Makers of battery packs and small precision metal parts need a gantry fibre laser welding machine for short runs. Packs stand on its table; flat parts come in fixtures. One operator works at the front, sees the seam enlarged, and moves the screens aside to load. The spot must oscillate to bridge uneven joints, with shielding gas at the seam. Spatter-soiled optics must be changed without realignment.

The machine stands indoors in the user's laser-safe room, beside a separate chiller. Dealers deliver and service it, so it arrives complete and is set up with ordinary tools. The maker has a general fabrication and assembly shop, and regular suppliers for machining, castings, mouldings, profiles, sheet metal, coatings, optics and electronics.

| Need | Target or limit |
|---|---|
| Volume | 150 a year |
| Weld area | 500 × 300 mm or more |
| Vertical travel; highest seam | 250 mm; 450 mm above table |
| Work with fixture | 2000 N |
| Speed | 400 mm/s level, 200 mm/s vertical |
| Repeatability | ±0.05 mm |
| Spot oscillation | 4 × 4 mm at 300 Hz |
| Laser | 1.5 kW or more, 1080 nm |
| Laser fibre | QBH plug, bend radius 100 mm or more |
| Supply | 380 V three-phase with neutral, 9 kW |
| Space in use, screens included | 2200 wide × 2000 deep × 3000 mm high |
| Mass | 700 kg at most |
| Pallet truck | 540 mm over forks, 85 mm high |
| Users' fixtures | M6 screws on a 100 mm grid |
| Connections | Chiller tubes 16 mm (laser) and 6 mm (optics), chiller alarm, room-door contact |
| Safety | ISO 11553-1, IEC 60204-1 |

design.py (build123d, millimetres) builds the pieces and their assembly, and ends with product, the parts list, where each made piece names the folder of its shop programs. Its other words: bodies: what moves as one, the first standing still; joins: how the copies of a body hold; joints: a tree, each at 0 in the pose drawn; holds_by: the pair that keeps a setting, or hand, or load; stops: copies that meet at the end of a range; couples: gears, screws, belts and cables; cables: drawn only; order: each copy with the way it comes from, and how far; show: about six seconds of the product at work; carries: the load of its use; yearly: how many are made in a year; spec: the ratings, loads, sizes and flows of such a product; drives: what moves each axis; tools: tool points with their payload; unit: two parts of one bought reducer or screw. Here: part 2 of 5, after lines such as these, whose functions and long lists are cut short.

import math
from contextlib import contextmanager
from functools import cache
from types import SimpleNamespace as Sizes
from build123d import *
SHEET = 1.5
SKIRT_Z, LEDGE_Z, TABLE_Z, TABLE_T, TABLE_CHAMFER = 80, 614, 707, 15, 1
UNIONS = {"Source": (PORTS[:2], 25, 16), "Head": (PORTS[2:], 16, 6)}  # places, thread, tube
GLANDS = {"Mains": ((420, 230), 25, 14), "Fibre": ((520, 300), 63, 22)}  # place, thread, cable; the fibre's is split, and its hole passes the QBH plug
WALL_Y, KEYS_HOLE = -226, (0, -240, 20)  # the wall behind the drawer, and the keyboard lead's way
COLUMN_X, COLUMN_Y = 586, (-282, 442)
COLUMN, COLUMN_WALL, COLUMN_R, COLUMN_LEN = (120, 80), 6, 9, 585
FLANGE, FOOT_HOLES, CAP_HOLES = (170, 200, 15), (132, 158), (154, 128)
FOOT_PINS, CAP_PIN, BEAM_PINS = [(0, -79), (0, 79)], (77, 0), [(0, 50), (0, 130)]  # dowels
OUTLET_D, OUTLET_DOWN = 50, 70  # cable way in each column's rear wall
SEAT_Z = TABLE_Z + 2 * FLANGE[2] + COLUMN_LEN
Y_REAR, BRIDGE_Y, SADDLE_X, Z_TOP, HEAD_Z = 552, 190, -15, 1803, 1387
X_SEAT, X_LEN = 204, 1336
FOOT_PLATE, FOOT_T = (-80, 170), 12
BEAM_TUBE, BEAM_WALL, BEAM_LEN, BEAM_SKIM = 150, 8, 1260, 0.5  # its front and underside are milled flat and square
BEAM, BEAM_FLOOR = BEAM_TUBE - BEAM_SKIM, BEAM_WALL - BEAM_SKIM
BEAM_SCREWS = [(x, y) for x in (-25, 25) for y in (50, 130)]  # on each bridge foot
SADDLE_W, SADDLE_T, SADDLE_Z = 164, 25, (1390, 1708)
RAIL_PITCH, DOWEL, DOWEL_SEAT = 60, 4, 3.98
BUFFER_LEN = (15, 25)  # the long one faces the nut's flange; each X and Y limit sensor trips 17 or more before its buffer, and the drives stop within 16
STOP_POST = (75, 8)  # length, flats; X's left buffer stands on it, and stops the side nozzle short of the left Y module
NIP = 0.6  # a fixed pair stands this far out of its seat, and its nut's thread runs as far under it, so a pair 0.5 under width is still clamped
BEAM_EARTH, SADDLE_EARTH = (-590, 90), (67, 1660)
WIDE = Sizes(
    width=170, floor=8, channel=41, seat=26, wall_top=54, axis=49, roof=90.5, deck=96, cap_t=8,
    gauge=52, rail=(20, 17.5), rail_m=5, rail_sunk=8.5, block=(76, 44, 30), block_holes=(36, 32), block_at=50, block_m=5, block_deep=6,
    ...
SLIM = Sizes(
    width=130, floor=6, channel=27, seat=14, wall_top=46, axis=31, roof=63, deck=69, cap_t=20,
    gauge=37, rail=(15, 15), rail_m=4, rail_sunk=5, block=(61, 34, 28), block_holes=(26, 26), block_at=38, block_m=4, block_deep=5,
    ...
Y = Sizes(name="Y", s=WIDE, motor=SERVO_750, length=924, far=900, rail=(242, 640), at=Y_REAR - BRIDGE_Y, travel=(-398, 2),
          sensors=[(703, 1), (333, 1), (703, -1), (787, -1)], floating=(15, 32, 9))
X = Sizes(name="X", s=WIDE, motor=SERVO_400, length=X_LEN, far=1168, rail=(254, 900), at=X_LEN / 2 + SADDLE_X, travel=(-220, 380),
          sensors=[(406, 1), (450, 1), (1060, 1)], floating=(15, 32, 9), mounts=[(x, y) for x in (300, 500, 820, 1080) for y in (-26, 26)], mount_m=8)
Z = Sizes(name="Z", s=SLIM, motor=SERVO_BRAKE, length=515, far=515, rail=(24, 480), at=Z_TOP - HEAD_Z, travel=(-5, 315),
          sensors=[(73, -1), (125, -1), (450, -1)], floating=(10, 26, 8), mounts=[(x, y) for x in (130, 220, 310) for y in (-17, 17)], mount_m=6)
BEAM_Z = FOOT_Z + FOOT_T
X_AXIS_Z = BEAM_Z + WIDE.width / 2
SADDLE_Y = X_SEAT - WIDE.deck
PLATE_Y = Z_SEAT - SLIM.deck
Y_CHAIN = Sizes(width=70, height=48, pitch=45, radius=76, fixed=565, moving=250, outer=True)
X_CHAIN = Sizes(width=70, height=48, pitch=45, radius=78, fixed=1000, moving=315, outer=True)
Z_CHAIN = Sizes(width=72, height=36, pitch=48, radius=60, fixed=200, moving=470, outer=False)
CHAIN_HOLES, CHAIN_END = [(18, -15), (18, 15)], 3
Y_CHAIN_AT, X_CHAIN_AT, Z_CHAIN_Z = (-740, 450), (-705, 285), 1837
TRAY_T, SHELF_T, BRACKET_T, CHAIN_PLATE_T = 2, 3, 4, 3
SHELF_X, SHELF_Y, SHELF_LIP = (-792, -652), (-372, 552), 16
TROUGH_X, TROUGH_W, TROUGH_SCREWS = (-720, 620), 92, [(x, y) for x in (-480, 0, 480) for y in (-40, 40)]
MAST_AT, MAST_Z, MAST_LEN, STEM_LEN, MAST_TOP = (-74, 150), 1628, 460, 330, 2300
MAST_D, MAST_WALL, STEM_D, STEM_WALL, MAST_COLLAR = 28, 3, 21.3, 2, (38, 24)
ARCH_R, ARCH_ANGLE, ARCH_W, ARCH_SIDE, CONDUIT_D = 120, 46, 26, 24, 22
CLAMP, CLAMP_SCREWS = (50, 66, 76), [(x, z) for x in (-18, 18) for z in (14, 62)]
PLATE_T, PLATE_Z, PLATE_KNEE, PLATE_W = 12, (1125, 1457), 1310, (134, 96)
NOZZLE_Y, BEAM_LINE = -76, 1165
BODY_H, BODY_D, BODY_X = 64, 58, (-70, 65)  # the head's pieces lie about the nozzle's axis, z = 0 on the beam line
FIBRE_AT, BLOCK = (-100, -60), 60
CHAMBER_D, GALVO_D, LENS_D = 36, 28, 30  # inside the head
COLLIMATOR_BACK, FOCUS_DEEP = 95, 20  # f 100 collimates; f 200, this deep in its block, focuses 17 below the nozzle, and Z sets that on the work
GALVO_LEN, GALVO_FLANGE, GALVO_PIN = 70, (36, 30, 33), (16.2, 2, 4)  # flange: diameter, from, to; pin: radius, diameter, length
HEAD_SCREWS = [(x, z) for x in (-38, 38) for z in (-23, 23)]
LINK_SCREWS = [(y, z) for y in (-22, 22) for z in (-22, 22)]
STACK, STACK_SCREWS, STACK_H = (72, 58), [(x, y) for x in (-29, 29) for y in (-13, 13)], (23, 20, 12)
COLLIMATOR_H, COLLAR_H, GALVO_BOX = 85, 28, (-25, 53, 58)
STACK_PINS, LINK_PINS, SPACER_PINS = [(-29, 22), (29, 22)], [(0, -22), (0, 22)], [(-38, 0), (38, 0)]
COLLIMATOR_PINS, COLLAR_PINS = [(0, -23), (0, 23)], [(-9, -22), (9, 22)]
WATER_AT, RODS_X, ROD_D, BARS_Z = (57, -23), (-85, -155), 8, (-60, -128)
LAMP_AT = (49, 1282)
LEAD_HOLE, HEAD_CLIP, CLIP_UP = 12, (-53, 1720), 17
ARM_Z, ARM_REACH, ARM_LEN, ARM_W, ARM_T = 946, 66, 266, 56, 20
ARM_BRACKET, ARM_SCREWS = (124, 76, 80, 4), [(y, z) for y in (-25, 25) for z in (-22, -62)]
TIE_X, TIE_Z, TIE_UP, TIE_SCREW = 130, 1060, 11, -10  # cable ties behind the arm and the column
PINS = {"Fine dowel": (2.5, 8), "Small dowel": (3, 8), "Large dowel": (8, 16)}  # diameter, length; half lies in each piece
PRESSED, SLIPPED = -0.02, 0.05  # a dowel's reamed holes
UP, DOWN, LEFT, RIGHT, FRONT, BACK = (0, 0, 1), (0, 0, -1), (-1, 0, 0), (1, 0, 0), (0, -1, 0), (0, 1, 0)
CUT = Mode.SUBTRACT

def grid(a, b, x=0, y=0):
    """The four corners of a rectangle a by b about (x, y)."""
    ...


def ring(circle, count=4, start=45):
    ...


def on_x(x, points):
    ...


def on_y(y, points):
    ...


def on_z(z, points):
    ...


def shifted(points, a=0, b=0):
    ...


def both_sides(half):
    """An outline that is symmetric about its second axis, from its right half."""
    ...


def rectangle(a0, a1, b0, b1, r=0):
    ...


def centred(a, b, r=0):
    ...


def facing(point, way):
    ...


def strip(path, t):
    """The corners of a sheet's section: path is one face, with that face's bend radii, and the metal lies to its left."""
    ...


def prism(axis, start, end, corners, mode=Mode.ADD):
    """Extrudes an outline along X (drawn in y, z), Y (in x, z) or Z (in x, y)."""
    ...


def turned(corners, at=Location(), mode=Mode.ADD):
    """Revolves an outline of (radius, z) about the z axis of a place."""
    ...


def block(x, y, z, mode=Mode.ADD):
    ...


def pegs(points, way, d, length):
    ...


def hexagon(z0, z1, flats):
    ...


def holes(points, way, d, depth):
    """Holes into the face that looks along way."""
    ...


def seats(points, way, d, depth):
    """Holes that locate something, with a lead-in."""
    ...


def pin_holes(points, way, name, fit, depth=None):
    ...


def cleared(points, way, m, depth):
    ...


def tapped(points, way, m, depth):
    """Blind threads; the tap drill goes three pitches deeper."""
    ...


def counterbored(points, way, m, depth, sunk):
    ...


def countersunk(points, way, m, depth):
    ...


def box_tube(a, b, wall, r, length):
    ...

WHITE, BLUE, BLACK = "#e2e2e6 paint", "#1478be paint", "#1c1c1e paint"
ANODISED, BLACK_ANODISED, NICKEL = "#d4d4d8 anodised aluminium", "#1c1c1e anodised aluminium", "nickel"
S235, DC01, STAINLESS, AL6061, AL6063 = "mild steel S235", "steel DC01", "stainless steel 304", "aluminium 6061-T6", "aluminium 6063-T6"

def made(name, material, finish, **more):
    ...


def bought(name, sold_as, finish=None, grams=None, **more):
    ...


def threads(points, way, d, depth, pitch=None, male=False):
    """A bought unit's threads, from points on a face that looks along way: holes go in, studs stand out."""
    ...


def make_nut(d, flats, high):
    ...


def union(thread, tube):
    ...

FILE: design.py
for _name, (_, _thread, _tube) in UNIONS.items():
    bought(f"{_name} port", f"push-in bulkhead union M{_thread}x1.5 for {_tube} mm tube", NICKEL, 3 * _thread,
           threads=threads([(0, 0, 0)], DOWN, _thread, 20, 1.5, True))(lambda t=_thread, d=_tube: union(t, d))
    bought(f"{_name} port nut", f"brass lock nut M{_thread}x1.5", NICKEL, 0.8 * _thread, threads=threads([(0, 0, 7)], UP, _thread, 7, 1.5))(lambda t=_thread: make_nut(t, t + 6, 7))


def gland(thread, grip):
    r = thread / 2
    with BuildPart() as body:
        turned([(0, -12), (r, -12), (r, 0), (r + 2, 0), (r + 2, 30, 5), (0, 30)])
        hexagon(0, 5, thread + 6)
        holes([(0, 0, 30)], UP, grip + 0.2, 42)
    return body.part


for _name, (_, _thread, _grip) in GLANDS.items():
    bought(f"{_name} gland", f"{'split ' * (_name == 'Fibre')}cable gland M{_thread}x1.5 for {_grip} mm", "black plastic", 1.2 * _thread, threads=threads([(0, 0, 0)], DOWN, _thread, 12, 1.5, True))(lambda t=_thread, g=_grip: gland(t, g))
    bought(f"{_name} gland nut", f"gland lock nut M{_thread}x1.5", "black plastic", 8, threads=threads([(0, 0, 7)], UP, _thread, 7, 1.5))(lambda t=_thread: make_nut(t, t + 8, 7))


def grommet(grip, hole=OUTLET_D, bore=OUTLET_D - 4):
    """Its barb snaps behind a wall of this thickness."""
    r = hole / 2
    with BuildPart() as bush:
        turned([(bore / 2, -grip - 3), (r - 0.8, -grip - 3), (r + 0.8, -grip), (r, -grip), (r, 0), (r + 2, 0), (r + 2, 2), (bore / 2, 2)])
    return bush.part


bought("Table grommet", "snap-in rubber grommet for a 50 mm hole in 15 mm", "black rubber", 9, material="rubber")(lambda: grommet(TABLE_T))
bought("Grommet", "snap-in rubber grommet for a 50 mm hole in 6 mm", "black rubber", 5, material="rubber")(lambda: grommet(COLUMN_WALL))
bought("Ledge grommet", "slit snap-in rubber grommet for a 20 mm hole in 1.5 mm", "black rubber", 2, material="rubber")(lambda: grommet(SHEET, KEYS_HOLE[2], 6))


@bought("Small grommet", "slit push-in rubber bush for a 12 mm hole and a 4 mm lead, 0.5 oversize", "black rubber", 1, material="rubber")
def make_small_grommet():  # without it, the hole passes the lead's plug
    r = LEAD_HOLE / 2
    with BuildPart() as bush:
        turned([(2.2, -5), (r - 0.2, -5), (r + 0.25, -4), (r + 0.25, 0), (r + 1.3, 0), (r + 1.3, 1.3), (2.2, 1.3)])
    return bush.part


@bought("Conduit clip", "snap holder for 22 mm corrugated conduit, with a rib that grips it", "black plastic", 6)
def make_conduit_clip():  # the conduit runs along x
    r = CONDUIT_D / 2
    with BuildPart() as clip:
        prism("X", -10, 10, both_sides([(r + 3, 0), (r + 3, CLIP_UP + 3), (r - 1, CLIP_UP + 9)]))
        holes([(10, 0, CLIP_UP)], RIGHT, CONDUIT_D + 0.1, 20)
        counterbored([(0, 0, CLIP_UP)], UP, 4, CLIP_UP, CLIP_UP - 3)
    return clip.part


@bought("Cable tie", "nylon cable tie on a screw mount, for a bundle of 14", "black plastic", 2)
def make_cable_tie():  # the cables run along x
    with BuildPart() as tie:
        block((TIE_SCREW - 6, 6), (-5, 5), (0, 3))
        turned(rectangle(7.2, 8.4, -3, 3), facing((0, 0, TIE_UP), RIGHT))
        cleared([(TIE_SCREW, 0, 3)], UP, 4, 3)
    return tie.part


# ================================================================ columns
@made("Column foot", S235, WHITE)
def make_column_foot():  # foot and cap are milled and reamed after welding, the four columns to one height
    with BuildPart() as foot:
        prism("Z", 0, FLANGE[2], centred(*FLANGE[:2], 6))
        cleared(on_z(FLANGE[2], grid(*FOOT_HOLES)), UP, 10, FLANGE[2])
        prism("Z", 0, FLANGE[2], centred(COLUMN[0] - 20, COLUMN[1] - 16, 10), CUT)  # cable way
        pin_holes(on_z(0, FOOT_PINS), DOWN, "Large dowel", SLIPPED)
    return foot.part


@made("Column cap", S235, WHITE)
def make_column_cap():
    with BuildPart() as cap:
        prism("Z", 0, FLANGE[2], centred(*FLANGE[:2], 3))
        cleared(on_z(FLANGE[2], grid(*CAP_HOLES)), UP, 8, FLANGE[2])
        pin_holes(on_z(FLANGE[2], [CAP_PIN]), UP, "Large dowel", PRESSED)
    return cap.part


@made("Column", S235, WHITE)
def make_column():
    with BuildPart() as column:
        box_tube(*COLUMN, COLUMN_WALL, COLUMN_R, COLUMN_LEN)
        holes([(0, COLUMN[1] / 2, COLUMN_LEN - OUTLET_DOWN)], BACK, OUTLET_D, COLUMN_WALL)
        holes([(0, COLUMN[1] / 2, TIE_Z + TIE_SCREW - TABLE_Z - FLANGE[2])], BACK, 4, COLUMN_WALL)  # for a tie or clip
    return column.part


@made("Monitor column", S235, WHITE)
def make_monitor_column():
    with BuildPart() as column:
        add(make_column())
        holes(on_x(COLUMN[0] / 2, shifted(ARM_SCREWS, 0, ARM_Z - TABLE_Z - FLANGE[2])), RIGHT, 6, COLUMN_WALL)
    return column.part


# ================================================================ linear modules
def rail_holes(m):
    count = int((m.rail[1] - 20) // RAIL_PITCH) + 1
    return [m.rail[0] + m.rail[1] / 2 + RAIL_PITCH * (k - (count - 1) / 2) for k in range(count)]


def housing_holes(s):
    return [(x, y) for x in (s.motor_face + 30, s.face - 30) for y in (-33, 33)]


def support_holes(m):
    return [(m.far + m.s.support_t / 2, y) for y in (-28, 28)]


def cover_holes(m):
    first = m.s.motor_face + 30 if m.s is WIDE else -m.s.cap_t / 4 - 2
    return [(x, y) for x in (first, m.far + m.s.support_t / 2) for y in (-m.s.cover_y, m.s.cover_y)]


def sensor_holes(s, x):
    return [(x + k, s.wall_top - 25) for k in (-9.5, 9.5)]


def flag_holes(s):
    return [(x, s.wall_top + 13) for x in (-9, 9)]


def block_holes(s, row):
    """The screws of the four guide blocks: row 0 is the inner one, row 1 the outer."""
    y = s.gauge + (row - 0.5) * s.block_holes[1]
    return [(i * s.block_at + k * s.block_holes[0] / 2, side * y) for i in (-1, 1) for k in (-1, 1) for side in (-1, 1)]


def nut_holes(s):
    """From the nut flange's seat, which is one end of the carriage."""
    return [(-s.nut_end * x, side * s.nut_holes[1]) for x in s.nut_holes[0] for side in (-1, 1)]


def ear_holes(s):
    return [(x, side * s.ear_y) for x in s.ear_holes for side in (-1, 1)]


def ear_dowels(s):
    return [(0, side * s.ear_y) for side in (-1, 1)]


def base_section(s, stock=0):
    """The extrusion's outline and voids; stock is what the mill takes off the rail seats, and off the wide floor, on which the screw's bearings stand."""
    half, shoulder, groove, shelf = s.width / 2, s.gauge + s.rail[0] / 2, s.wall_top - 16, s.seat - 3
    floor = s.floor + stock if s is WIDE else s.floor
    corners = both_sides([(half, 0, 1), (half, groove - 1.5), (half - 3, groove - 1.5), (half - 3, groove + 1.5), (half, groove + 1.5), (half, s.wall_top, 1),
                          (half - 10, s.wall_top), (half - 10, shelf), (shoulder + 4, shelf), (shoulder + 4, s.seat + 3), (shoulder - stock, s.seat + 3),
                          (shoulder - stock, s.seat + stock), (s.channel, s.seat + stock), (s.channel, floor)])
    return corners, [rectangle(side * 47, side * 68, 6, 15, 2) for side in (-1, 1) if s is WIDE]


def base(m):
    s = m.s
    corners, voids = base_section(s)
    with BuildPart() as body:
        prism("X", 0, m.length, corners)
        for void in voids:
            prism("X", 0, m.length, void, CUT)
        holes([(x, y, s.seat) for x in rail_holes(m) for y in (-s.gauge, s.gauge)], UP, s.rail_m, s.seat - (15 if voids else 0))
        tapped(on_x(0, s.end_holes), LEFT, 4, 12)
        tapped(on_x(m.length, s.end_holes), RIGHT, 4, 12)
        for x, side in m.sensors:
            holes(on_y(side * s.width / 2, sensor_holes(s, x)), (0, side, 0), 3, 10)
        if s is WIDE:
            countersunk(on_z(0, housing_holes(s) + support_holes(m)), DOWN, 6, s.floor)
        if m is Y:
            tapped([p for y in COLUMN_Y for p in on_z(0, grid(*CAP_HOLES[::-1], Y_REAR - y))], DOWN, 8, 14.5)
            pin_holes([(Y_REAR - y, CAP_PIN[0], 0) for y in COLUMN_Y], DOWN, "Large dowel", SLIPPED)
        else:
            countersunk(on_z(s.floor, m.mounts), UP, m.mount_m, s.floor)
    return body.part


def cover_section(s):
    if s is WIDE:
        path = [(-70.5, 79), (-66, 87, 6), (-42, 93, 20), (42, 93, 20), (66, 87, 6), (70.5, 79)]
    else:
        path = [(-53, 58), (-53, 65.5, 3), (53, 65.5, 3), (53, 58)]
    corners = strip(path[::-1], 2.5)
    if s is WIDE:  # a fine groove along each edge of the flat
        corners[3:3] = both_sides([(39, 93), (39, 92.5), (38, 92.5), (38, 93)])
    return corners


def cover_span(m):
    return (0, m.length) if m.s is WIDE else (-m.s.cap_t * 0.7, m.length + m.s.support_t)


def cover(m):
    with BuildPart() as lid:
        prism("X", *cover_span(m), cover_section(m.s))
        cleared(on_z(m.s.roof + 2.5, cover_holes(m)), UP, m.s.cover_m, 2.5)
    return lid.part


@made("Y base", AL6063, ANODISED)
def make_y_base():
    return base(Y)


@made("X base", AL6063, ANODISED)
def make_x_base():
    return base(X)


@made("Z base", AL6063, ANODISED)
def make_z_base():
    return base(Z)


@made("Y cover", AL6063, ANODISED)
def make_y_cover():
    return cover(Y)


@made("X cover", AL6063, ANODISED)
def make_x_cover():
    return cover(X)


@made("Z cover", AL6063, ANODISED)
def make_z_cover():
    return cover(Z)


BROW_Z, BROW_ANGLE = 66, 10  # an end cap's face leans back above this height


def end_cap_blank(cable_way=False):
    half, groove = WIDE.width / 2, WIDE.wall_top - 16
    with BuildPart() as cap:
        prism("X", 0, WIDE.cap_t, both_sides([(half, 0, 2), (half, 58, 30), (72, 88, 8), (40, 94, 100)]))
        for s in (-1, 1):  # the base's side grooves run out through it
            prism("X", 0, WIDE.cap_t, shifted(centred(6, 4, 1.9), s * half, groove), CUT)
        counterbored(on_x(WIDE.cap_t, WIDE.end_holes), RIGHT, 4, WIDE.cap_t, 3)
        if cable_way:
            prism("X", 0, WIDE.cap_t, rectangle(-62, -36, 32, 72, 10), CUT)
    return cap.part


def end_cap(cable_way):
    with BuildPart() as cap:
        add(end_cap_blank(cable_way))
        prism("Y", -WIDE.width, WIDE.width, [(WIDE.cap_t, BROW_Z), (WIDE.cap_t, BROW_Z + 30), (WIDE.cap_t - 30 * math.tan(math.radians(BROW_ANGLE)), BROW_Z + 30)], CUT)
    return cap.part


@made("End cap", AL6061, ANODISED)
def make_end_cap():
    return end_cap(False)


@made("Motor end cap", AL6061, ANODISED)
def make_motor_end_cap():
    return end_cap(True)


def bearing_bores(m):
    """What every drive housing has: the motor's pilot and screws, the coupling's pocket, the bearing seat and its cap's screws."""
    s, motor = m.s, m.motor
    seat, mouth = [(s.face, 0, s.axis)], [(s.motor_face, 0, s.axis)]
    web = s.face - 2 * s.race[1] - 6
    prism("Z", s.pocket[2], s.roof, rectangle(s.pocket[0], web, -s.pocket[1], s.pocket[1], 8.5), CUT)
    seats(mouth, LEFT, motor.pilot, 4)
    holes(mouth, LEFT, s.coupling[0] + 6, s.pocket[0] - s.motor_face + 9)
    seats(seat, RIGHT, s.race[0], 2 * s.race[1] - NIP)
    holes(seat, RIGHT, s.race[0] - 4, s.face - web + 2)
    tapped(on_x(s.motor_face, shifted(ring(motor.circle), 0, s.axis)), LEFT, motor.m, 11)
    tapped(on_x(s.face, grid(s.cap[1], s.cap[1], 0, s.axis)), RIGHT, 4, 9)
    tapped([(s.face, s.buffer[0], s.buffer[1])], RIGHT, 5, 10)
    tapped(on_z(s.roof, cover_holes(m)[:2]), UP, s.cover_m, 7)


def wide_housing(m):
    s = m.s
    with BuildPart() as housing:
        block((s.motor_face, s.face), (0.5 - s.channel, s.channel - 0.5), (s.floor, s.roof))
        bearing_bores(m)
        tapped(on_z(s.floor, housing_holes(s)), DOWN, 6, 10)
    return housing.part


@made("Y housing", AL6061, BLACK_ANODISED)
def make_y_housing():
    return wide_housing(Y)


@made("X housing", AL6061, BLACK_ANODISED)
def make_x_housing():
    return wide_housing(X)


Z_CHAIN_SCREWS = [(Z_TOP - Z_CHAIN_Z - x, y) for x, y in CHAIN_HOLES]


def slim_end(root=0):
    return both_sides([(SLIM.width / 2, 0), (SLIM.width / 2, 56), (49, 56, root), (49, SLIM.roof)])


@made("Z housing", AL6061, BLACK_ANODISED)
def make_z_housing():
    s = SLIM
    with BuildPart() as housing:
        prism("X", -s.cap_t, 0, slim_end())
        block((s.motor_face, 0), (-31, 31), (0, s.roof))
        bearing_bores(Z)
        counterbored(on_x(-s.cap_t, s.end_holes), LEFT, 4, s.cap_t, 5)
        holes(on_z(0, Z_CHAIN_SCREWS), DOWN, 5, s.pocket[2] + 4)
    return housing.part


def floating_bores(m):
    s = m.s
    seats([(0, 0, s.axis)], LEFT, m.floating[1], s.support_t)
    holes([(0, s.buffer[0], s.buffer[1])], LEFT, 5, s.support_t)
    tapped([(s.support_t / 2, y, s.roof) for y in (-s.cover_y, s.cover_y)], UP, s.cover_m, 7)


@made("Floating support", AL6061, BLACK_ANODISED)
def make_floating_support():
    s = WIDE
    with BuildPart() as support:
        block((0, s.support_t), (0.5 - s.channel, s.channel - 0.5), (s.floor, s.roof))
        floating_bores(Y)
        tapped(on_z(s.floor, shifted(support_holes(Y), -Y.far)), DOWN, 6, 10)
    return support.part


@made("Z foot plate", AL6061, BLACK_ANODISED)
def make_z_foot_plate():
    with BuildPart() as plate:
        prism("X", 0, SLIM.support_t, slim_end(5))
        floating_bores(Z)
        counterbored(on_x(SLIM.support_t, SLIM.end_holes), RIGHT, 4, SLIM.support_t, 5)
    return plate.part


def bearing_cap(s):
    screw_holes = cleared if s is WIDE else countersunk
    with BuildPart() as cap:
        prism("Z", 0, 5, centred(s.cap[0], s.cap[0], 5))
        holes([(0, 0, 5)], UP, s.race[0] - 5, 5)
        screw_holes(on_z(5, grid(s.cap[1], s.cap[1])), UP, 4, 5)
    return cap.part


@made("Wide bearing cap", S235, "blackened steel")
def make_wide_bearing_cap():
    return bearing_cap(WIDE)


@made("Slim bearing cap", S235, "blackened steel")
def make_slim_bearing_cap():
    return bearing_cap(SLIM)


def nut_block(s):
    """The nut's flange sits on x = 0."""
    length, width = s.nut_block
    way = (s.nut_end, 0, 0)
    with BuildPart() as holder:
        block((0, -s.nut_end * length), (-width / 2, width / 2), (2 * s.axis - s.tunnel[1], s.tunnel[1]))
        seats([(0, 0, s.axis)], way, s.nut[0] + 0.1, length)
        tapped(on_x(0, shifted(ring(s.nut_circle), 0, s.axis)), way, s.nut_m, 12)
        tapped(on_z(s.tunnel[1], nut_holes(s)), UP, s.block_m, 10.5)
    return holder.part


@made("Wide nut block", AL6061, ANODISED)
def make_wide_nut_block():
    return nut_block(WIDE)


@made("Slim nut block", AL6061, ANODISED)
def make_slim_nut_block():
    return nut_block(SLIM)


def carriage(s):
    under, half = s.seat + s.block[2], s.carriage / 2
    step = [(s.ear[0] - 1, under), (s.ear[0] - 1, s.wall_top + 2)] if under < s.wall_top else []
    section = [s.tunnel, (s.tunnel[0], under), *step, (s.ear[1], s.wall_top + 2), (s.ear[1], s.deck), (s.ear[0], s.deck), (s.ear[0], s.neck), (s.hump[0], s.neck), s.hump]
    with BuildPart() as body:
        prism("X", -half, half, both_sides(section))
        if s.ear_len < s.carriage:
            for end in (-1, 1):
                for side in (-1, 1):
                    block((end * s.ear_len / 2, end * half), (side * s.ear[0], side * s.ear[1]), (s.neck, s.deck), CUT)
        for row, top in enumerate((s.hump[1], s.neck)):
            counterbored(on_z(top, block_holes(s, row)), UP, s.block_m, top - under, top - s.seats[row])
        counterbored(on_z(s.hump[1], shifted(nut_holes(s), s.nut_end * half)), UP, s.block_m, s.hump[1] - s.tunnel[1], s.hump[1] - s.nut_seat)
        tapped(on_z(s.deck, ear_holes(s)), UP, s.ear_m, 13)
        seats(on_z(s.deck, ear_dowels(s)), UP, DOWEL_SEAT, 8)
        for side in (-1, 1):
            tapped(on_y(side * s.ear[1], flag_holes(s)), (0, side, 0), 3, 6)
    return body.part


@made("Wide carriage", AL6061, ANODISED)
def make_wide_carriage():
    return carriage(WIDE)


@made("Slim carriage", AL6061, ANODISED)
def make_slim_carriage():
    return carriage(SLIM)


@made("Flag", STAINLESS, "stainless steel")
def make_flag():  # z = 0 is the top of the module's wall
    with BuildPart() as flag:
        prism("Y", 0, SHEET, rectangle(-25, 25, -13, 19, 2))
        cleared(on_y(0, shifted(flag_holes(WIDE), 0, -WIDE.wall_top)), FRONT, 3, SHEET)
    return flag.part


@bought("Sensor", "slotted photo sensor 24 V NPN, with plug", "black plastic", 6)
def make_sensor():
    with BuildPart() as sensor:
        block((-13, 13), (0, 4), (-31, -19))
        block((-6, 6), (0, 13), (-31, -4))
        block((-6, 6), (1.2, 5), (-15, -4), CUT)
        block((-4, 4), (4, 11), (-39, -31))
        cleared(on_y(4, shifted(sensor_holes(WIDE, 0), 0, -WIDE.wall_top)), BACK, 3, 4)
    return sensor.part


def make_buffer(length):
    with BuildPart() as buffer:
        turned([(0, -8), (2.5, -8), (2.5, 0), (5.5, 0), (5.5, length, 2), (0, length)])
    return buffer.part


BUFFERS = ("Short buffer", "Long buffer")
for _name, _length in zip(BUFFERS, BUFFER_LEN):
    bought(_name, f"urethane buffer 11 x {_length}, stud M5", "#b8742a plastic", 4, threads=threads([(0, 0, 0)], DOWN, 5, 8, male=True))(lambda k=_length: make_buffer(k))


@bought("Stop post", f"steel hex spacer M5x{STOP_POST[0]}, stud and socket, {STOP_POST[1]} across flats", "zinc steel", 32,
        threads=threads([(0, 0, 0)], DOWN, 5, 8, male=True) + threads([(0, 0, STOP_POST[0])], UP, 5, 10))
def make_stop_post():
    length, flats = STOP_POST
    with BuildPart() as post:
        hexagon(0, length, flats)
        pegs([(0, 0, 0)], DOWN, 5, 8)
        holes([(0, 0, length)], UP, 5, 10)
    return post.part


def rail_section(s, play=0):
    half, high = s.rail[0] / 2 + play, s.rail[1] + play
    return both_sides([(half, 0), (half, 0.3 * high), (half - 2.2, 0.45 * high), (half - 2.2, 0.62 * high), (half, 0.76 * high), (half, high - 1), (half - 1, high)])


def guide_rail(m):
    s = m.s
    with BuildPart() as rail:
        prism("X", m.rail[0], sum(m.rail), rail_section(s))
        counterbored([(x, 0, s.rail[1]) for x in rail_holes(m)], UP, s.rail_m, s.rail[1], s.rail_sunk)
    return rail.part


def guide_block(s):
    length, width, high = s.block
    with BuildPart() as runner:
        block((10 - length / 2, length / 2 - 10), (-width / 2, width / 2), (4.5, high))
        block((-length / 2, length / 2), (0.5 - width / 2, width / 2 - 0.5), (5, high - 1))  # ball returns and wipers
        prism("X", -length / 2, length / 2, rail_section(s, 0.04), CUT)
        holes(on_z(high, grid(*s.block_holes)), UP, s.block_m, s.block_deep)
    return runner.part


def along_screw(s, x):
    return Plane((x, 0, s.axis), BACK, RIGHT).location


def fixed_at(s):
    return s.face + NIP - 2 * s.race[1]


def floating_at(m):
    return m.far + (m.s.support_t - m.floating[2] - 2) / 2


def ball_screw(m):
    """Its ends are machined by its supplier: stub for the coupling, thread and journal for the fixed pair, journal and groove at the far end."""
    s = m.s
    far, (bore, _, wide) = floating_at(m), m.floating
    steps = [(s.stub, s.coupling[2] - 20), (s.journal, s.coupling[2] + 1), (s.screw_d, s.face + NIP), (bore, far), (s.clip[0], far + wide), (bore, far + wide + s.clip[2] + 0.05), (0, far + wide + 2.9)]
    with BuildPart() as screw:
        turned([(0, steps[0][1]), *[(d / 2, x) for (d, start), (_, end) in zip(steps, steps[1:]) for x in (start, end)], (0, steps[-1][1])], along_screw(s, 0))
    return screw.part


def ball_nut(s):
    """DIN 69051 flange nut; the flange's seat is on x = 0."""
    way = (s.nut_end, 0, 0)
    with BuildPart() as nut:
        pegs([(0, 0, s.axis)], way, s.nut_flange[0], 10)
        block((-20, 20), (-40, 40), (s.axis - s.nut_flange[1] / 2, s.axis + s.nut_flange[1] / 2), Mode.INTERSECT)
        pegs([(-s.nut_end * s.nut[1], 0, s.axis)], way, s.nut[0], s.nut[1])
        holes([(s.nut_end * 10, 0, s.axis)], way, s.screw_d + 0.08, s.nut[1] + 10)
        cleared(on_x(s.nut_end * 10, shifted(ring(s.nut_circle), 0, s.axis)), way, s.nut_m, 10)
    return nut.part


def bearing_ring(bore, outside, wide, rows, outer):
    split = bore + 0.32 * (outside - bore)
    with BuildPart() as race:
        if outer:
            turned([(split / 2 + 0.03, 0.3), (outside / 2 - 2.6, 0.3), (outside / 2 - 2.6, 0), (outside / 2, 0), (outside / 2, rows * wide),
                    (outside / 2 - 2.6, rows * wide), (outside / 2 - 2.6, rows * wide - 0.3), (split / 2 + 0.03, rows * wide - 0.3)])
        else:
            turned(rectangle(bore / 2, split / 2, 0, rows * wide))
    return race.part


def lock_nut(s):
    d, high = s.lock_nut
    with BuildPart() as nut:
        turned([(s.journal / 2, 0), (d / 2 - 2.5, 0), (d / 2, 1.5), (d / 2, high), (s.journal / 2, high)])
        with PolarLocations(d / 2, 4), Locations((0, 0, high / 2)):
            Box(3, 4, high, mode=CUT)
    return nut.part


def pinch_screws(s, y):
    """One across the slit of each hub."""
    length = s.coupling[2] - s.coupling[1]
    return [(s.pinch[2], y, z) for z in (length / 4 - 3, length * 3 / 4 + 3)]


def coupling(m):
    """Two clamping hubs and a disc pack."""
    d, start, end = m.s.coupling
    length, middle = end - start, (end - start) / 2
    with BuildPart() as hubs:
        turned([(m.motor.shaft[0] / 2, 0), (d / 2, 0), (d / 2, middle - 3), (d / 2 - 4, middle - 3), (d / 2 - 4, middle + 3), (d / 2, middle + 3), (d / 2, length),
                (m.s.stub / 2, length), (m.s.stub / 2, length - 20.5), (m.motor.shaft[0] / 2, length - 20.5)])
        for z in ((0, middle - 6), (middle + 6, length)):
            block((0, d), (-0.5, 0.5), z, CUT)
        counterbored(pinch_screws(m.s, d / 2), BACK, m.s.pinch[0], d / 2, d / 2 - m.s.pinch[0])
        holes(pinch_screws(m.s, 0), BACK, m.s.pinch[0], d / 2)
    return hubs.part


def plug_points(m):
    """The power and encoder plugs, from the middle of the motor's flange."""
    side = 1 if m.s is WIDE else -1
    return [(40 - m.motor.length, side * (m.motor.flange / 2 + 9), z) for z in (-6, 13)]

def servo_stator(m):
    """Case, windings, brake and encoder; the flange is on x = 0 and the shaft points along +x."""
    motor, half = m.motor, m.motor.flange / 2
    with BuildPart() as stator:
        prism("X", -8, 0, centred(motor.flange, motor.flange, 5))
        cut = 0.62 * half
        prism("X", 26 - motor.length, -8, both_sides([(half - cut, -half), (half, cut - half), (half, half - cut), (half - cut, half)]))
        pegs([(-motor.length, 0, 0)], RIGHT, motor.flange - 8, 26)
        pegs([(0, 0, 0)], RIGHT, motor.pilot - 0.04, 3)
        for x, y, z in plug_points(m):
            block((x - 12, x + 12), (y - math.copysign(14, y), y + math.copysign(7, y)), (z - 7, z + 7))
        turned([(0, 14 - motor.length), (motor.shaft[0] / 2 + 0.04, 14 - motor.length), (motor.shaft[0] / 2 + 0.04, -79), (0.28 * motor.flange + 0.5, -79),
                (0.28 * motor.flange + 0.5, -19), (motor.shaft[0] / 2 + 0.04, -19), (motor.shaft[0] / 2 + 0.04, 3), (0, 3)], facing((0, 0, 0), RIGHT), CUT)
        cleared(on_x(0, ring(motor.circle)), RIGHT, motor.m, 8)
    return stator.part


def servo_rotor(m):
    motor = m.motor
    with BuildPart() as rotor:
        pegs([(15 - motor.length, 0, 0)], RIGHT, motor.shaft[0], motor.length - 15 + motor.shaft[1])
        pegs([(-78.9, 0, 0)], RIGHT, 0.56 * motor.flange, 59.8)
    return rotor.part


def list_module_units(m, motor_sold_as):
    s, n = m.s, m.name
    guide = f"linear guide HGH{s.rail[0]}CA, rail {m.rail[1]} long with two blocks"
    screw = f"ball screw {s.screw_d} x {s.lead}, grade C5, {n} length, with flange nut"
    bought(f"{n} rail", guide, "steel", round(m.rail[1] * (2.2 if s is WIDE else 1.45)))(lambda: guide_rail(m))
    bought(f"{n} guide block", guide, "steel", 300 if s is WIDE else 180, threads=threads(on_z(s.block[2], grid(*s.block_holes)), UP, s.block_m, s.block_deep))(lambda: guide_block(s))
    bought(f"{n} ball screw", screw, "steel", round((m.far - s.face + 60) * s.screw_d ** 2 / 175),
           threads=threads([(s.coupling[2] + 1, 0, s.axis)], RIGHT, s.journal, fixed_at(s) + NIP - s.coupling[2] - 1, 1, True))(lambda: ball_screw(m))
    bought(f"{n} ball nut", screw, "steel", 380 if s is WIDE else 180)(lambda: ball_nut(s))
    bought(f"{n} coupling", f"clamping disc coupling {s.coupling[0]}, bores {m.motor.shaft[0]} and {s.stub}", "aluminium", 140 if s is WIDE else 70,
           threads=threads(pinch_screws(s, -0.5), BACK, s.pinch[0], s.pinch[1] - 2))(lambda: coupling(m))
    bought(f"{n} motor", motor_sold_as, "#232427 paint", m.motor.grams[0])(lambda: servo_stator(m))
    bought(f"{n} rotor", motor_sold_as, "steel", m.motor.grams[1])(lambda: servo_rotor(m))


def list_bearings(size, s, floating, fixed_sold_as, floating_sold_as):
    for part, outer in (("inner", False), ("outer", True)):
        bought(f"{size} fixed {part} ring", fixed_sold_as, "steel", 40 if outer else 20)(lambda o=outer: bearing_ring(s.journal, *s.race, 2, o))
        bought(f"{size} floating {part} ring", floating_sold_as, "steel", 20 if outer else 9)(lambda o=outer: bearing_ring(*floating, 1, o))
    bought(f"{size} lock nut", f"self-locking bearing nut M{s.journal}x1", "blackened steel", 20, threads=threads([(0, 0, s.lock_nut[1])], UP, s.journal, s.lock_nut[1], 1))(lambda: lock_nut(s))


list_module_units(Y, "AC servo motor 750 W, 2.4 N m, 3000 rpm, 17-bit encoder")
list_module_units(X, "AC servo motor 400 W, 1.27 N m, 3000 rpm, 17-bit encoder")
list_module_units(Z, "AC servo motor 400 W, 1.27 N m, 3000 rpm, 17-bit encoder, spring-applied brake 24 V")
list_bearings("Wide", WIDE, Y.floating, "angular contact ball bearing pair 7002 DB, 15 x 32 x 18", "sealed ball bearing 6002-2RS, 15 x 32 x 9")
list_bearings("Slim", SLIM, Z.floating, "angular contact ball bearing pair 7001 DB, 12 x 28 x 16", "sealed ball bearing 6000-2RS, 10 x 26 x 8")


# ================================================================ bridge and saddle
def crosswise(points):
    return [(y, x) for x, y in points]


Y_BRACKET_SCREWS = [(-66, 36), (-66, 54)]


@made("Bridge foot", AL6061, ANODISED)
def make_bridge_foot():
    with BuildPart() as foot:
        block((-WIDE.ear[1], WIDE.ear[1]), FOOT_PLATE, (0, FOOT_T))
        counterbored(on_z(FOOT_T, crosswise(ear_holes(WIDE))), UP, 6, FOOT_T, 6.5)
        seats(on_z(0, crosswise(ear_dowels(WIDE))), DOWN, DOWEL + 0.05, FOOT_T)
        holes(on_z(FOOT_T, BEAM_SCREWS), UP, 8, FOOT_T)
        pin_holes(on_z(FOOT_T, BEAM_PINS), UP, "Large dowel", PRESSED)
        holes(on_z(FOOT_T, Y_BRACKET_SCREWS), UP, 6, FOOT_T)
    return foot.part


BEAM_BOLTS = [p for x in (-COLUMN_X, COLUMN_X) for p in shifted(BEAM_SCREWS, x, BRIDGE_Y - X_SEAT)]


@made("Beam", AL6063, ANODISED)
def make_beam():  # its lower front edge is on the x axis; it is dowelled at the left, and the right foot finds its own place
    with BuildPart() as beam:
        prism("X", -BEAM_LEN / 2, BEAM_LEN / 2, rectangle(-BEAM_SKIM, BEAM, -BEAM_SKIM, BEAM, BEAM_WALL + 1))
        block((-BEAM_LEN, BEAM_LEN), (0, BEAM_TUBE), (0, BEAM_TUBE), Mode.INTERSECT)
        prism("X", -BEAM_LEN / 2, BEAM_LEN / 2, rectangle(BEAM_FLOOR, BEAM - BEAM_WALL, BEAM_FLOOR, BEAM - BEAM_WALL, 1), CUT)
        cleared(on_z(0, BEAM_BOLTS), DOWN, 8, BEAM_WALL)
        pin_holes(on_z(0, shifted(BEAM_PINS, -COLUMN_X, BRIDGE_Y - X_SEAT)), DOWN, "Large dowel", SLIPPED, BEAM_WALL)
        holes(on_z(BEAM, BEAM_BOLTS), UP, 18, BEAM_WALL)  # for the screws and the key
        holes(on_y(0, shifted(X.mounts, -X_LEN / 2, WIDE.width / 2)), FRONT, X.mount_m, BEAM_WALL)
        holes(on_z(BEAM, shifted(TROUGH_SCREWS, 0, X_CHAIN_AT[1] - X_SEAT)), UP, 4, BEAM_WALL)
        holes(on_y(BEAM, [BEAM_EARTH]), BACK, 6, BEAM_WALL)
    return beam.part


X_BRACKET_SCREWS = [(x, z) for x in (-8, 22) for z in (1650, 1690)]


@made("Saddle", AL6061, ANODISED)
def make_saddle():  # its back is on y = 0
    mast = shifted(CLAMP_SCREWS, MAST_AT[0] - SADDLE_X, MAST_Z)
    with BuildPart() as saddle:
        block((-SADDLE_W / 2, SADDLE_W / 2), (-SADDLE_T, 0), SADDLE_Z)
        counterbored(on_y(-SADDLE_T, shifted(ear_holes(WIDE), 0, X_AXIS_Z)), FRONT, 6, SADDLE_T, 6.5)
        seats(on_y(0, shifted(ear_dowels(WIDE), 0, X_AXIS_Z)), BACK, DOWEL + 0.05, 8)
        tapped([(y, -SADDLE_T, Z_TOP - x) for x, y in Z.mounts], FRONT, Z.mount_m, 12)
        tapped(on_y(0, mast + X_BRACKET_SCREWS), BACK, 5, 11)
        tapped(on_y(0, [SADDLE_EARTH]), BACK, 6, 11)
    return saddle.part


# ================================================================ drag chains, their trays, and the fibre mast
def chain_point(c, run):
    """The place and heading of a chain's centre line, run from its fixed end."""
    turn = min(max((run - c.fixed) / c.radius, 0), math.pi)
    back = max(run - c.fixed - math.pi * c.radius, 0)
    return Location((min(run, c.fixed) + c.radius * math.sin(turn) - back, c.radius * (1 - math.cos(turn)), 0), math.degrees(turn))


def chain_length(c):
    return c.fixed + math.pi * c.radius + c.moving


def chain_ends(c):
    """Where the screws of the fixed and of the moving end bear, and which way they look."""
    lift = c.height / 2 - CHAIN_END
    fixed = [(x, -lift if c.outer else lift, z) for x, z in CHAIN_HOLES], BACK if c.outer else FRONT
    moving = [(c.fixed - c.moving + x, 2 * c.radius - lift, z) for x, z in CHAIN_HOLES], BACK
    return fixed, moving


def drag_chain(c):
    """Snapped links with two end brackets. It starts along +x, turns toward +y and comes back."""
    count, half, wide = round(chain_length(c) / c.pitch), c.height / 2, c.width / 2
    pivots = [tuple(chain_point(c, chain_length(c) * k / count).position)[:2] for k in range(count + 1)]
    links = [Location(((a[0] + b[0]) / 2, (a[1] + b[1]) / 2, 0), math.degrees(math.atan2(b[1] - a[1], b[0] - a[0]))) for a, b in zip(pivots, pivots[1:])]
    edges = [[tuple((chain_point(c, chain_length(c) * k / count) * Pos(0, s * half)).position)[:2] for k in range(count + 1)] for s in (-1, 1)]
    with BuildPart() as chain:
        for side in (-1, 1):
            prism("Z", side * (wide - 8), side * (wide - 2), edges[0] + edges[1][::-1])
            turned_at = [Pos(x, y, side * (wide - 2)) for x, y in pivots[1:-1]]
            with Locations(*turned_at):
                Cylinder(0.42 * min(c.height, c.pitch), 2)
                Cylinder(0.17 * c.height, 4)
            with Locations(*[chain_point(c, run) * Pos(0, s * half / 2, side * (wide - 2)) for run in (10, chain_length(c) - 10) for s in (-1, 1)]):
                Cylinder(3, 4)  # the end brackets' screws
        with Locations(*[link * Pos(0, s * (half - 3.5)) for link in links[1:-1] for s in (-1, 1)]):
            Box(0.42 * c.pitch, 4, c.width - 12)
        for points, way in chain_ends(c):
            x, y = points[0][:2]
            block((x - CHAIN_HOLES[0][0], x + 16), (y, y - way[1] * CHAIN_END), (6 - wide, wide - 6))
            cleared(points, way, 5, CHAIN_END)
    return chain.part


for _name, _c in (("Y chain", Y_CHAIN), ("X chain", X_CHAIN), ("Z chain", Z_CHAIN)):
    bought(_name, f"nylon drag chain {_c.height} x {_c.width}, R{_c.radius}, {round(chain_length(_c), -1):.0f} long, with end brackets", "black plastic",
           round(chain_length(_c) * 0.9), material="PA6-GF30")(lambda c=_c: drag_chain(c))

SHELF_Z = SEAT_Z - FLANGE[2]
SHELF_SCREWS = [(-COLUMN_X - CAP_HOLES[0] / 2, y + s * CAP_HOLES[1] / 2) for y in COLUMN_Y for s in (-1, 1)]
Y_CHAIN_FLOOR = SHELF_Z + 2 * Y_CHAIN.radius
X_CHAIN_FLOOR = BEAM_Z + BEAM + TRAY_T + 2 * X_CHAIN.radius


@made("Chain shelf", STAINLESS, "stainless steel")
def make_chain_shelf():
    with BuildPart() as shelf:
        prism("Y", *SHELF_Y, strip([(SHELF_X[0], SHELF_LIP), (SHELF_X[0], -SHELF_T, 2 * SHELF_T), (SHELF_X[1], -SHELF_T)], SHELF_T))
        cleared(on_z(0, SHELF_SCREWS), UP, 8, SHELF_T)
        cleared([(Y_CHAIN_AT[0] + z, Y_CHAIN_AT[1] - x, 0) for x, z in CHAIN_HOLES], UP, 5, SHELF_T)
    return shelf.part


@made("Chain trough", STAINLESS, "stainless steel")
def make_chain_trough():
    half = TROUGH_W / 2 + 8
    with BuildPart() as trough:
        prism("X", *TROUGH_X, strip([(-half, 16), (-half, 0, 2 * TRAY_T), (half, 0, 2 * TRAY_T), (half, 16)], TRAY_T))
        cleared(on_z(TRAY_T, TROUGH_SCREWS), UP, 4, TRAY_T)
        cleared([(X_CHAIN_AT[0] + x, z, TRAY_T) for x, z in CHAIN_HOLES], UP, 5, TRAY_T)
    return trough.part


@made("Y chain bracket", STAINLESS, "stainless steel")
def make_y_chain_bracket():
    t, y, x = BRACKET_T, X_SEAT + 1, Y_CHAIN_AT[0]
    foot = -COLUMN_X + Y_BRACKET_SCREWS[0][0]
    shelf, end = Y_CHAIN_FLOOR - t, Y_CHAIN_AT[1] - Y_CHAIN.fixed + Y_CHAIN.moving
    with BuildPart() as bracket:
        prism("Y", y, y + t, [(x - 42, shelf + 2 * t), (x + 35, shelf + 2 * t), (x + 35, shelf + 16), (foot - 20, shelf + 16), (foot - 20, BEAM_Z + 2 * t), (foot + 18, BEAM_Z + 2 * t),
                              (foot + 18, 1578), (-725, 1578), (x - 42, shelf + 66)])
        prism("X", x - 42, x + 35, strip([(end - 48, shelf), (y + t, shelf, 2 * t), (y + t, shelf + 3 * t)], t))
        prism("X", foot - 20, foot + 18, strip([(y, BEAM_Z + 3 * t), (y, BEAM_Z, 2 * t), (y + 50, BEAM_Z)], t))
        prism("Y", y, y + t, rectangle(x - 31, x + 31, shelf + 5 * t, shelf + 58, 4), CUT)  # cable way
        cleared([(x + z, end - a, Y_CHAIN_FLOOR) for a, z in CHAIN_HOLES], UP, 5, t)
        cleared(on_z(BEAM_Z + t, shifted(Y_BRACKET_SCREWS, -COLUMN_X, BRIDGE_Y)), UP, 6, t)
    return bracket.part


@made("X chain bracket", STAINLESS, "stainless steel")
def make_x_chain_bracket():
    t, floor = BRACKET_T, X_CHAIN_FLOOR - BRACKET_T
    left, right, end = SADDLE_X - 20, SADDLE_X + 48, X_CHAIN_AT[0] + X_CHAIN.fixed - X_CHAIN.moving
    with BuildPart() as bracket:
        prism("X", left, right, strip([(X_CHAIN_AT[1] + 38, X_CHAIN_FLOOR), (SADDLE_Y, X_CHAIN_FLOOR, 2 * t), (SADDLE_Y, 1638)], t))
        prism("Y", SADDLE_Y + 14, X_CHAIN_AT[1] - 38, strip([(left, floor), (right + 3 * t, floor, 2 * t), (right + 3 * t, floor + 62)], t))
        cleared(on_y(SADDLE_Y, shifted(X_BRACKET_SCREWS, SADDLE_X)), FRONT, 5, t)
        cleared([(end + a, X_CHAIN_AT[1] + z, X_CHAIN_FLOOR) for a, z in CHAIN_HOLES], UP, 5, t)
    return bracket.part


CLAMP_SET = [(CLAMP[0] / 2, MAST_AT[1] - SADDLE_Y, z) for z in (30, 46)]


@made("Mast clamp", AL6061, BLACK_ANODISED)
def make_mast_clamp():
    with BuildPart() as clamp:
        block((-CLAMP[0] / 2, CLAMP[0] / 2), (0, CLAMP[1]), (0, CLAMP[2]))
        seats([(0, MAST_AT[1] - SADDLE_Y, CLAMP[2])], UP, MAST_D + 0.4, CLAMP[2] - 20)
        counterbored(on_y(CLAMP[1], CLAMP_SCREWS), BACK, 5, CLAMP[1], 5)
        holes(CLAMP_SET, RIGHT, 6, CLAMP[0] / 2)
    return clamp.part


@made("Mast", S235, BLACK)
def make_mast():
    with BuildPart() as mast:
        turned(rectangle(MAST_D / 2 - MAST_WALL, MAST_D / 2, 0, MAST_LEN))
    return mast.part


@made("Mast collar", S235, BLACK)
def make_mast_collar():  # its wing screw sets the height of the fibre's arch
    d, high = MAST_COLLAR
    with BuildPart() as collar:
        turned(rectangle(MAST_D / 2 - MAST_WALL, d / 2, 0, high))
        holes([(0, -d / 2, high / 2)], FRONT, 6, d / 2)
    return collar.part


@made("Mast stem", S235, BLACK)
def make_mast_stem():
    with BuildPart() as stem:
        turned(rectangle(STEM_D / 2 - STEM_WALL, STEM_D / 2, -STEM_LEN, 0))
    return stem.part


def arch_sector(inner, outer, start, end):
    with BuildSketch(Plane.YZ.offset(start)) as sector:
        with BuildLine():
            CenterArc((0, 0), (inner + outer) / 2, 90 - ARCH_ANGLE, 2 * ARCH_ANGLE)
        trace(line_width=outer - inner)
    extrude(sector.sketch, end - start, dir=RIGHT)


@made("Fibre arch", DC01, BLACK)
def make_fibre_arch():
    with BuildPart() as arch:
        arch_sector(ARCH_R, ARCH_R + 2, -ARCH_W / 2, ARCH_W / 2)
    return arch.part


@made("Arch cheek", DC01, BLACK)
def make_arch_cheek():
    with BuildPart() as cheek:
        arch_sector(ARCH_R, ARCH_R + 2 + ARCH_SIDE, 0, 2)
    return cheek.part


@bought("Arch tie", "nylon cable tie 5 x 200", "black plastic", 1)
def make_arch_tie():  # it holds the conduit at the arch's rear end
    half, top = ARCH_W / 2 + 2, ARCH_R + 2 + ARCH_SIDE
    with BuildPart() as tie:
        prism("Y", -2.5, 2.5, rectangle(-half - 1, half + 1, ARCH_R - 1.03, top + 1, 1))
        prism("Y", -2.5, 2.5, rectangle(-half, half, ARCH_R - 0.03, top), CUT)
        block((-half - 5, -half - 1), (-4, 4), (ARCH_R + 8, ARCH_R + 15))
    return tie.part


# ================================================================ wobble head
HEAD_TOP = BODY_H / 2
SPACER_LEN = PLATE_Y - PLATE_T - NOZZLE_Y - BODY_D / 2
POST_SCREWS = [(x, 1440) for x in (-36, 30)]
LAMP_SCREWS = [(LAMP_AT[0], LAMP_AT[1] + k) for k in (-11, 11)]
Z_CHAIN_END = Z_CHAIN_Z + Z_CHAIN.fixed - Z_CHAIN.moving


@made("Head plate", AL6061, ANODISED)
def make_head_plate():  # its back is on y = 0
    ears = [(y, HEAD_Z - x) for x, y in ear_holes(SLIM)]
    with BuildPart() as plate:
        prism("Y", -PLATE_T, 0, both_sides([(PLATE_W[1] / 2, PLATE_Z[0]), (PLATE_W[0] / 2, PLATE_KNEE), (PLATE_W[0] / 2, PLATE_Z[1])]))
        counterbored(on_y(-PLATE_T, ears), FRONT, 5, PLATE_T, 5.5)
        seats([(y, 0, HEAD_Z - x) for x, y in ear_dowels(SLIM)], BACK, DOWEL + 0.05, 7)
        counterbored(on_y(0, shifted(HEAD_SCREWS, 0, BEAM_LINE)), BACK, 6, PLATE_T, 6.5)
        holes(on_y(0, POST_SCREWS), BACK, 5, PLATE_T)
        holes(on_y(0, LAMP_SCREWS), BACK, 3, PLATE_T)
        pin_holes(on_y(-PLATE_T, shifted(SPACER_PINS, 0, BEAM_LINE)), FRONT, "Small dowel", PRESSED)
    return plate.part


@made("Chain plate", STAINLESS, "stainless steel")
def make_chain_plate():  # a tab behind the chain carries the fibre's clip
    left, top = HEAD_CLIP[0] - 14, HEAD_CLIP[1] + 12
    with BuildPart() as plate:
        prism("Y", -CHAIN_PLATE_T, 0, [(-107, 1425, 3), (44, 1425, 3), (44, 1645, 3), (left + 28, 1645, 3), (left + 28, top, 3), (left, top, 3), (left, 1645, 3),
                                       (-72, 1645, 3), (-107, 1626, 3)])
        holes(on_y(0, [HEAD_CLIP]), BACK, 4, CHAIN_PLATE_T)
        cleared(on_y(0, POST_SCREWS), BACK, 5, CHAIN_PLATE_T)
        cleared([(z, 0, Z_CHAIN_END + x) for x, z in CHAIN_HOLES], BACK, 5, CHAIN_PLATE_T)
    return plate.part


@made("Head spacer", AL6061, ANODISED)
def make_head_spacer():
    with BuildPart() as spacer:
        block((-PLATE_W[1] / 2, PLATE_W[1] / 2), (0, SPACER_LEN), (-HEAD_TOP, HEAD_TOP))
        prism("Y", 0, SPACER_LEN, centred(56, 44, 9), CUT)
        cleared(on_y(0, HEAD_SCREWS), FRONT, 6, SPACER_LEN)
        pin_holes(on_y(0, SPACER_PINS), FRONT, "Small dowel", PRESSED)
        pin_holes(on_y(SPACER_LEN, SPACER_PINS), BACK, "Small dowel", SLIPPED)
    return spacer.part


ADAPTER_SCREWS, SIDE_COVER_SCREWS, HOLDER_SET = ring(52), [(0, -25), (0, 25)], (42, 0, HEAD_TOP)
HOLDER_D, HOLDER_BORE, HOLDER_NOSE, HOLDER_FLOOR, HOLDER_FLANGE, HOLDER_PIN = CHAMBER_D - 0.04, 29, -14.5, 34, (44, 4), 20
HOLDER_SEAT = BODY_X[1] - HOLDER_FLANGE[1]


@made("Mirror housing", AL6061, NICKEL)
def make_mirror_housing():
    with BuildPart() as housing:
        block(BODY_X, (-BODY_D / 2, BODY_D / 2), (-HEAD_TOP, HEAD_TOP))
        seats([(BODY_X[1], 0, 0)], RIGHT, HOLDER_FLANGE[0] + 0.2, HOLDER_FLANGE[1])
        holes([(BODY_X[1], 0, 0)], RIGHT, CHAMBER_D, BODY_X[1] + 25)
        holes([(HOLDER_SEAT, HOLDER_PIN, 0)], RIGHT, PINS["Fine dowel"][0] + PRESSED, 5.5)
        holes([(BODY_X[0], 0, 0)], LEFT, 24, 46)
        holes([(0, 0, HEAD_TOP)], UP, 24, BODY_H)
        tapped(on_y(BODY_D / 2, HEAD_SCREWS), BACK, 6, 12.5)
        tapped(on_z(-HEAD_TOP, STACK_SCREWS), DOWN, 4, 11)
        tapped(on_x(BODY_X[0], LINK_SCREWS), LEFT, 4, 11)
        tapped(on_z(HEAD_TOP, ADAPTER_SCREWS), UP, 3, 6)
        tapped(on_x(BODY_X[1], SIDE_COVER_SCREWS), RIGHT, 3, 6)
        holes([HOLDER_SET], UP, 4, HEAD_TOP)
        pin_holes(on_z(-HEAD_TOP, STACK_PINS), DOWN, "Small dowel", SLIPPED)
        pin_holes(on_x(BODY_X[0], LINK_PINS), LEFT, "Small dowel", PRESSED)
        pin_holes(on_y(BODY_D / 2, SPACER_PINS), BACK, "Small dowel", SLIPPED)
        holes([(*WATER_AT, HEAD_TOP)], UP, 4.2, BODY_H)  # waterway
        holes([(*WATER_AT, HEAD_TOP)], UP, 5, 7)
        holes([(*WATER_AT, -HEAD_TOP)], DOWN, 5, 7)
    return housing.part


@made("Side cover", AL6061, BLACK_ANODISED)
def make_side_cover():
    with BuildPart() as lid:
        prism("X", 0, 2, centred(50, 60, 3))
        cleared(on_x(2, SIDE_COVER_SCREWS), RIGHT, 3, 2)
    return lid.part


DICHROIC_T = 2
HOLDER_FACE = DICHROIC_T * math.sqrt(2)


def holder_blank():
    r, flange, end = HOLDER_D / 2, HOLDER_FLANGE[0] / 2, BODY_X[1]
    with BuildPart() as blank:
        turned([(HOLDER_BORE / 2, HOLDER_NOSE), (r, HOLDER_NOSE), (r, HOLDER_SEAT), (flange, HOLDER_SEAT), (flange, end), (0, end), (0, HOLDER_FLOOR), (HOLDER_BORE / 2, HOLDER_FLOOR)])
    return blank.part


@made("Mirror holder", AL6061, BLACK_ANODISED)
def make_mirror_holder():  # it is piloted in the housing's bore, stops on its flange and is clocked by a dowel
    with BuildPart() as holder:
        add(holder_blank())
        prism("Y", -20, 20, [(25, HOLDER_FACE - 25), (-25, HOLDER_FACE + 25), (-25, -30), (25, -30)], CUT)
        holes([(HOLDER_D / 2, 0, 0)], RIGHT, 16, HOLDER_D / 2)  # the camera looks through
        holes([(0, -HOLDER_PIN, BODY_X[1])], UP, PINS["Fine dowel"][0] + 0.02, HOLDER_FLANGE[1])
    return holder.part


@bought("Dichroic mirror", "dichroic mirror 45 degrees, reflects 1080 nm, 33 x 44 x 2", "clear", 5, material="glass")
def make_dichroic_mirror():
    with BuildPart() as mirror_:
        with BuildSketch():
            Ellipse(22, 16.5)
        extrude(amount=DICHROIC_T)
    return mirror_.part


CORNER_SCREWS, BOX_SCREWS, BARREL_SCREWS = grid(48, 48), grid(38, 28), ring(42, 3, 90)
FRONT_COVER_SCREWS = grid(46, 34)
BLOCK_FRONT = FIBRE_AT[1] - BLOCK / 2
GALVOS = {"mirror 1": Plane((*FIBRE_AT, 0), (0, 1, -1), RIGHT).location, "mirror 2": Plane((FIBRE_AT[0], 0, 0), (-1, -1, 0), UP).location}
FLANGE_SEAT = GALVO_FLANGE[0] + 0.1


@made("Galvo block", AL6061, NICKEL)
def make_galvo_block():  # x = 0 is the fibre's plane
    half, y = BLOCK / 2, FIBRE_AT[1]
    with BuildPart() as body:
        block((-half, half), (BLOCK_FRONT, BODY_D / 2), (-HEAD_TOP, HEAD_TOP))
        holes([(0, BLOCK_FRONT, 0)], FRONT, CHAMBER_D, 20 - BLOCK_FRONT)
        holes([(0, y, HEAD_TOP)], UP, 24, HEAD_TOP)
        seats([(0, 0, HEAD_TOP)], UP, FLANGE_SEAT, HEAD_TOP - GALVO_FLANGE[1])
        holes([(0, 0, HEAD_TOP)], UP, GALVO_D, HEAD_TOP)
        seats([(half, y, 0)], RIGHT, GALVO_D, half)
        for frame in GALVOS.values():  # each galvo's pin sets its mirror at 45 degrees
            holes([(Pos(-FIBRE_AT[0]) * frame * Pos(GALVO_PIN[0], 0, GALVO_FLANGE[1])).position], Plane(frame).z_dir, GALVO_PIN[1] + 0.02, GALVO_PIN[2] + 1.5)
        pin_holes(on_x(half, LINK_PINS), RIGHT, "Small dowel", SLIPPED)
        pin_holes(on_z(HEAD_TOP, shifted(COLLIMATOR_PINS, 0, y)), UP, "Small dowel", PRESSED)
        holes([(half, 0, 0)], RIGHT, 24, half)
        counterbored(on_x(-half, LINK_SCREWS), LEFT, 4, BLOCK, 8)
        tapped(on_z(HEAD_TOP, shifted(CORNER_SCREWS, 0, y) + BOX_SCREWS), UP, 4, 9)
        tapped(on_x(half, shifted(BARREL_SCREWS, y)), RIGHT, 4, 7)
        tapped(on_y(BLOCK_FRONT, FRONT_COVER_SCREWS), FRONT, 3, 6)
        tapped([(RODS_X[0] - FIBRE_AT[0], 0, -HEAD_TOP)], DOWN, ROD_D, 12)
    return body.part


@made("Front cover", AL6061, NICKEL)
def make_front_cover():
    with BuildPart() as lid:
        prism("Y", -2, 0, centred(56, 48, 2))
        cleared(on_y(0, FRONT_COVER_SCREWS), BACK, 3, 2)
    return lid.part


LENS_T, WINDOW_T, RING_GAP = 6, 2, 1.6  # the O-ring between a glass and its retaining ring is squeezed a fifth
RETAINER_D, RETAINER_PITCH, RETAINER_T = 32, 1, 2.5
COLLIMATOR_DEEP = COLLIMATOR_H + COLLAR_H - COLLIMATOR_BACK  # the fibre ends at the collar's top
COLLAR_SCREWS, COOLING_AT, NOTCH = ring(48, 4, 0), (17.5, 38), 17


def glass_seat(z, way, deep, thick):
    """A bored seat for a glass of this edge thickness, behind the thread for its retaining ring."""
    for d, depth in ((LENS_D + 0.1, deep), (RETAINER_D - RETAINER_PITCH, deep - thick + 0.5), (RETAINER_D, deep - thick - 1.1)):
        holes([(0, 0, z)], way, d, depth)


def retainer_thread(z, way, deep, thick):
    return threads([(0, 0, z)], way, RETAINER_D, deep - thick - 1.1, RETAINER_PITCH)


@made("Collimator", AL6061, NICKEL, threads=retainer_thread(0, DOWN, COLLIMATOR_DEEP, LENS_T))
def make_collimator():
    half = BLOCK / 2
    with BuildPart() as body:
        block((-half, half), (-half, half), (0, COLLIMATOR_H))
        for x, y in grid(2 * half + 10, 2 * half + 10):
            for z in (0, COLLIMATOR_H - NOTCH):
                prism("Z", z, z + NOTCH, shifted(centred(2 * NOTCH + 10, 2 * NOTCH + 10, 5), x, y), CUT)
        holes([(0, 0, COLLIMATOR_H)], UP, 24, COLLIMATOR_H)
        glass_seat(0, DOWN, COLLIMATOR_DEEP, LENS_T)
        pin_holes(on_z(0, COLLIMATOR_PINS), DOWN, "Small dowel", SLIPPED)
        pin_holes(on_z(COLLIMATOR_H, COLLAR_PINS), UP, "Small dowel", PRESSED)
        cleared(on_z(COLLIMATOR_H, CORNER_SCREWS), UP, 4, COLLIMATOR_H)
        tapped(on_z(COLLIMATOR_H, COLLAR_SCREWS), UP, 3, 8)
        holes([(half, *COOLING_AT)], RIGHT, 4.2, BLOCK)  # waterway
        for s in (-1, 1):
            holes([(s * half, *COOLING_AT)], (s, 0, 0), 5, 7)
    return body.part


@made("Fibre collar", AL6061, NICKEL, threads=threads([(0, 0, COLLAR_H)], UP, 30, 13, 1.5))
def make_fibre_collar():
    with BuildPart() as collar:
        block((-BLOCK / 2, BLOCK / 2), (-BLOCK / 2, BLOCK / 2), (0, COLLAR_H))
        holes([(0, 0, COLLAR_H)], UP, 24, COLLAR_H)
        holes([(0, 0, COLLAR_H)], UP, 28.5, 18)
        holes([(0, 0, COLLAR_H)], UP, 30, 13)  # M30x1.5, for the QBH socket
        counterbored(on_z(COLLAR_H, COLLAR_SCREWS), UP, 3, COLLAR_H, 4)
        pin_holes(on_z(0, COLLAR_PINS), DOWN, "Small dowel", SLIPPED)
    return collar.part


def lens():
    with BuildPart() as glass:
        turned([(0, 0), (LENS_D / 2, 0), (LENS_D / 2, LENS_T), (11, LENS_T), (6, LENS_T + 0.9), (0, LENS_T + 1.2)])
    return glass.part


bought("Collimating lens", "fused silica lens 30, f 100, coated for 1080 nm", "clear", 10, material="glass")(lens)
bought("Focus lens", "fused silica lens 30, f 200, coated for 1080 nm", "clear", 10, material="glass")(lens)


@bought("Window", "protective window 30 x 2, quartz", "clear", 3, material="glass")
def make_window():
    with BuildPart() as window:
        pegs([(0, 0, 0)], UP, LENS_D, WINDOW_T)
    return window.part


@bought("Lens ring", "ORING 26x2")
def make_lens_ring():
    with BuildPart() as o_ring:
        Torus(14, 1)
    return o_ring.part


@bought("Retaining ring", "threaded lens retaining ring M32x1, bore 26", BLACK_ANODISED, 2, threads=threads([(0, 0, 0)], UP, RETAINER_D, RETAINER_T, RETAINER_PITCH, True))
def make_retaining_ring():
    with BuildPart() as retainer:
        turned(rectangle(13, RETAINER_D / 2, 0, RETAINER_T))
        block((-RETAINER_D, RETAINER_D), (-0.7, 0.7), (RETAINER_T - 0.8, RETAINER_T), CUT)  # for its key
    return retainer.part


QBH = "QBH fibre connector, water cooled, socket with plug"


@bought("Fibre socket", QBH, "stainless steel", 380, threads=threads([(0, 0, 0)], DOWN, 30, 10, 1.5, True))
def make_fibre_socket():
    with BuildPart() as socket:
        turned([(9, -10), (15, -10), (15, 0), (29, 0), (29, 20), (30, 20), (30, 37), (33, 37), (33, 62, 6), (20, 62), (20, 70, 2), (10.05, 70), (10.05, 0), (9, 0)])
        prism("Y", -36, -27, rectangle(-5, 5, 2, 34, 3))  # latch
        pegs([(0, -36, 14)], FRONT, 7, 2)
    return socket.part


@bought("Fibre plug", QBH, "#2a2a2c paint", 180)
def make_fibre_plug():
    with BuildPart() as plug:
        turned([(0, 0), (10, 0), (10, 116), (22, 116), (22, 133), (21, 134), (22, 135), (22, 152, 4), (0, 152)])
    return plug.part


SOCKETS_X, BOX_SET, BOX_LEAD = (0, 36), (GALVO_BOX[0], 0, 20), (38, 30)
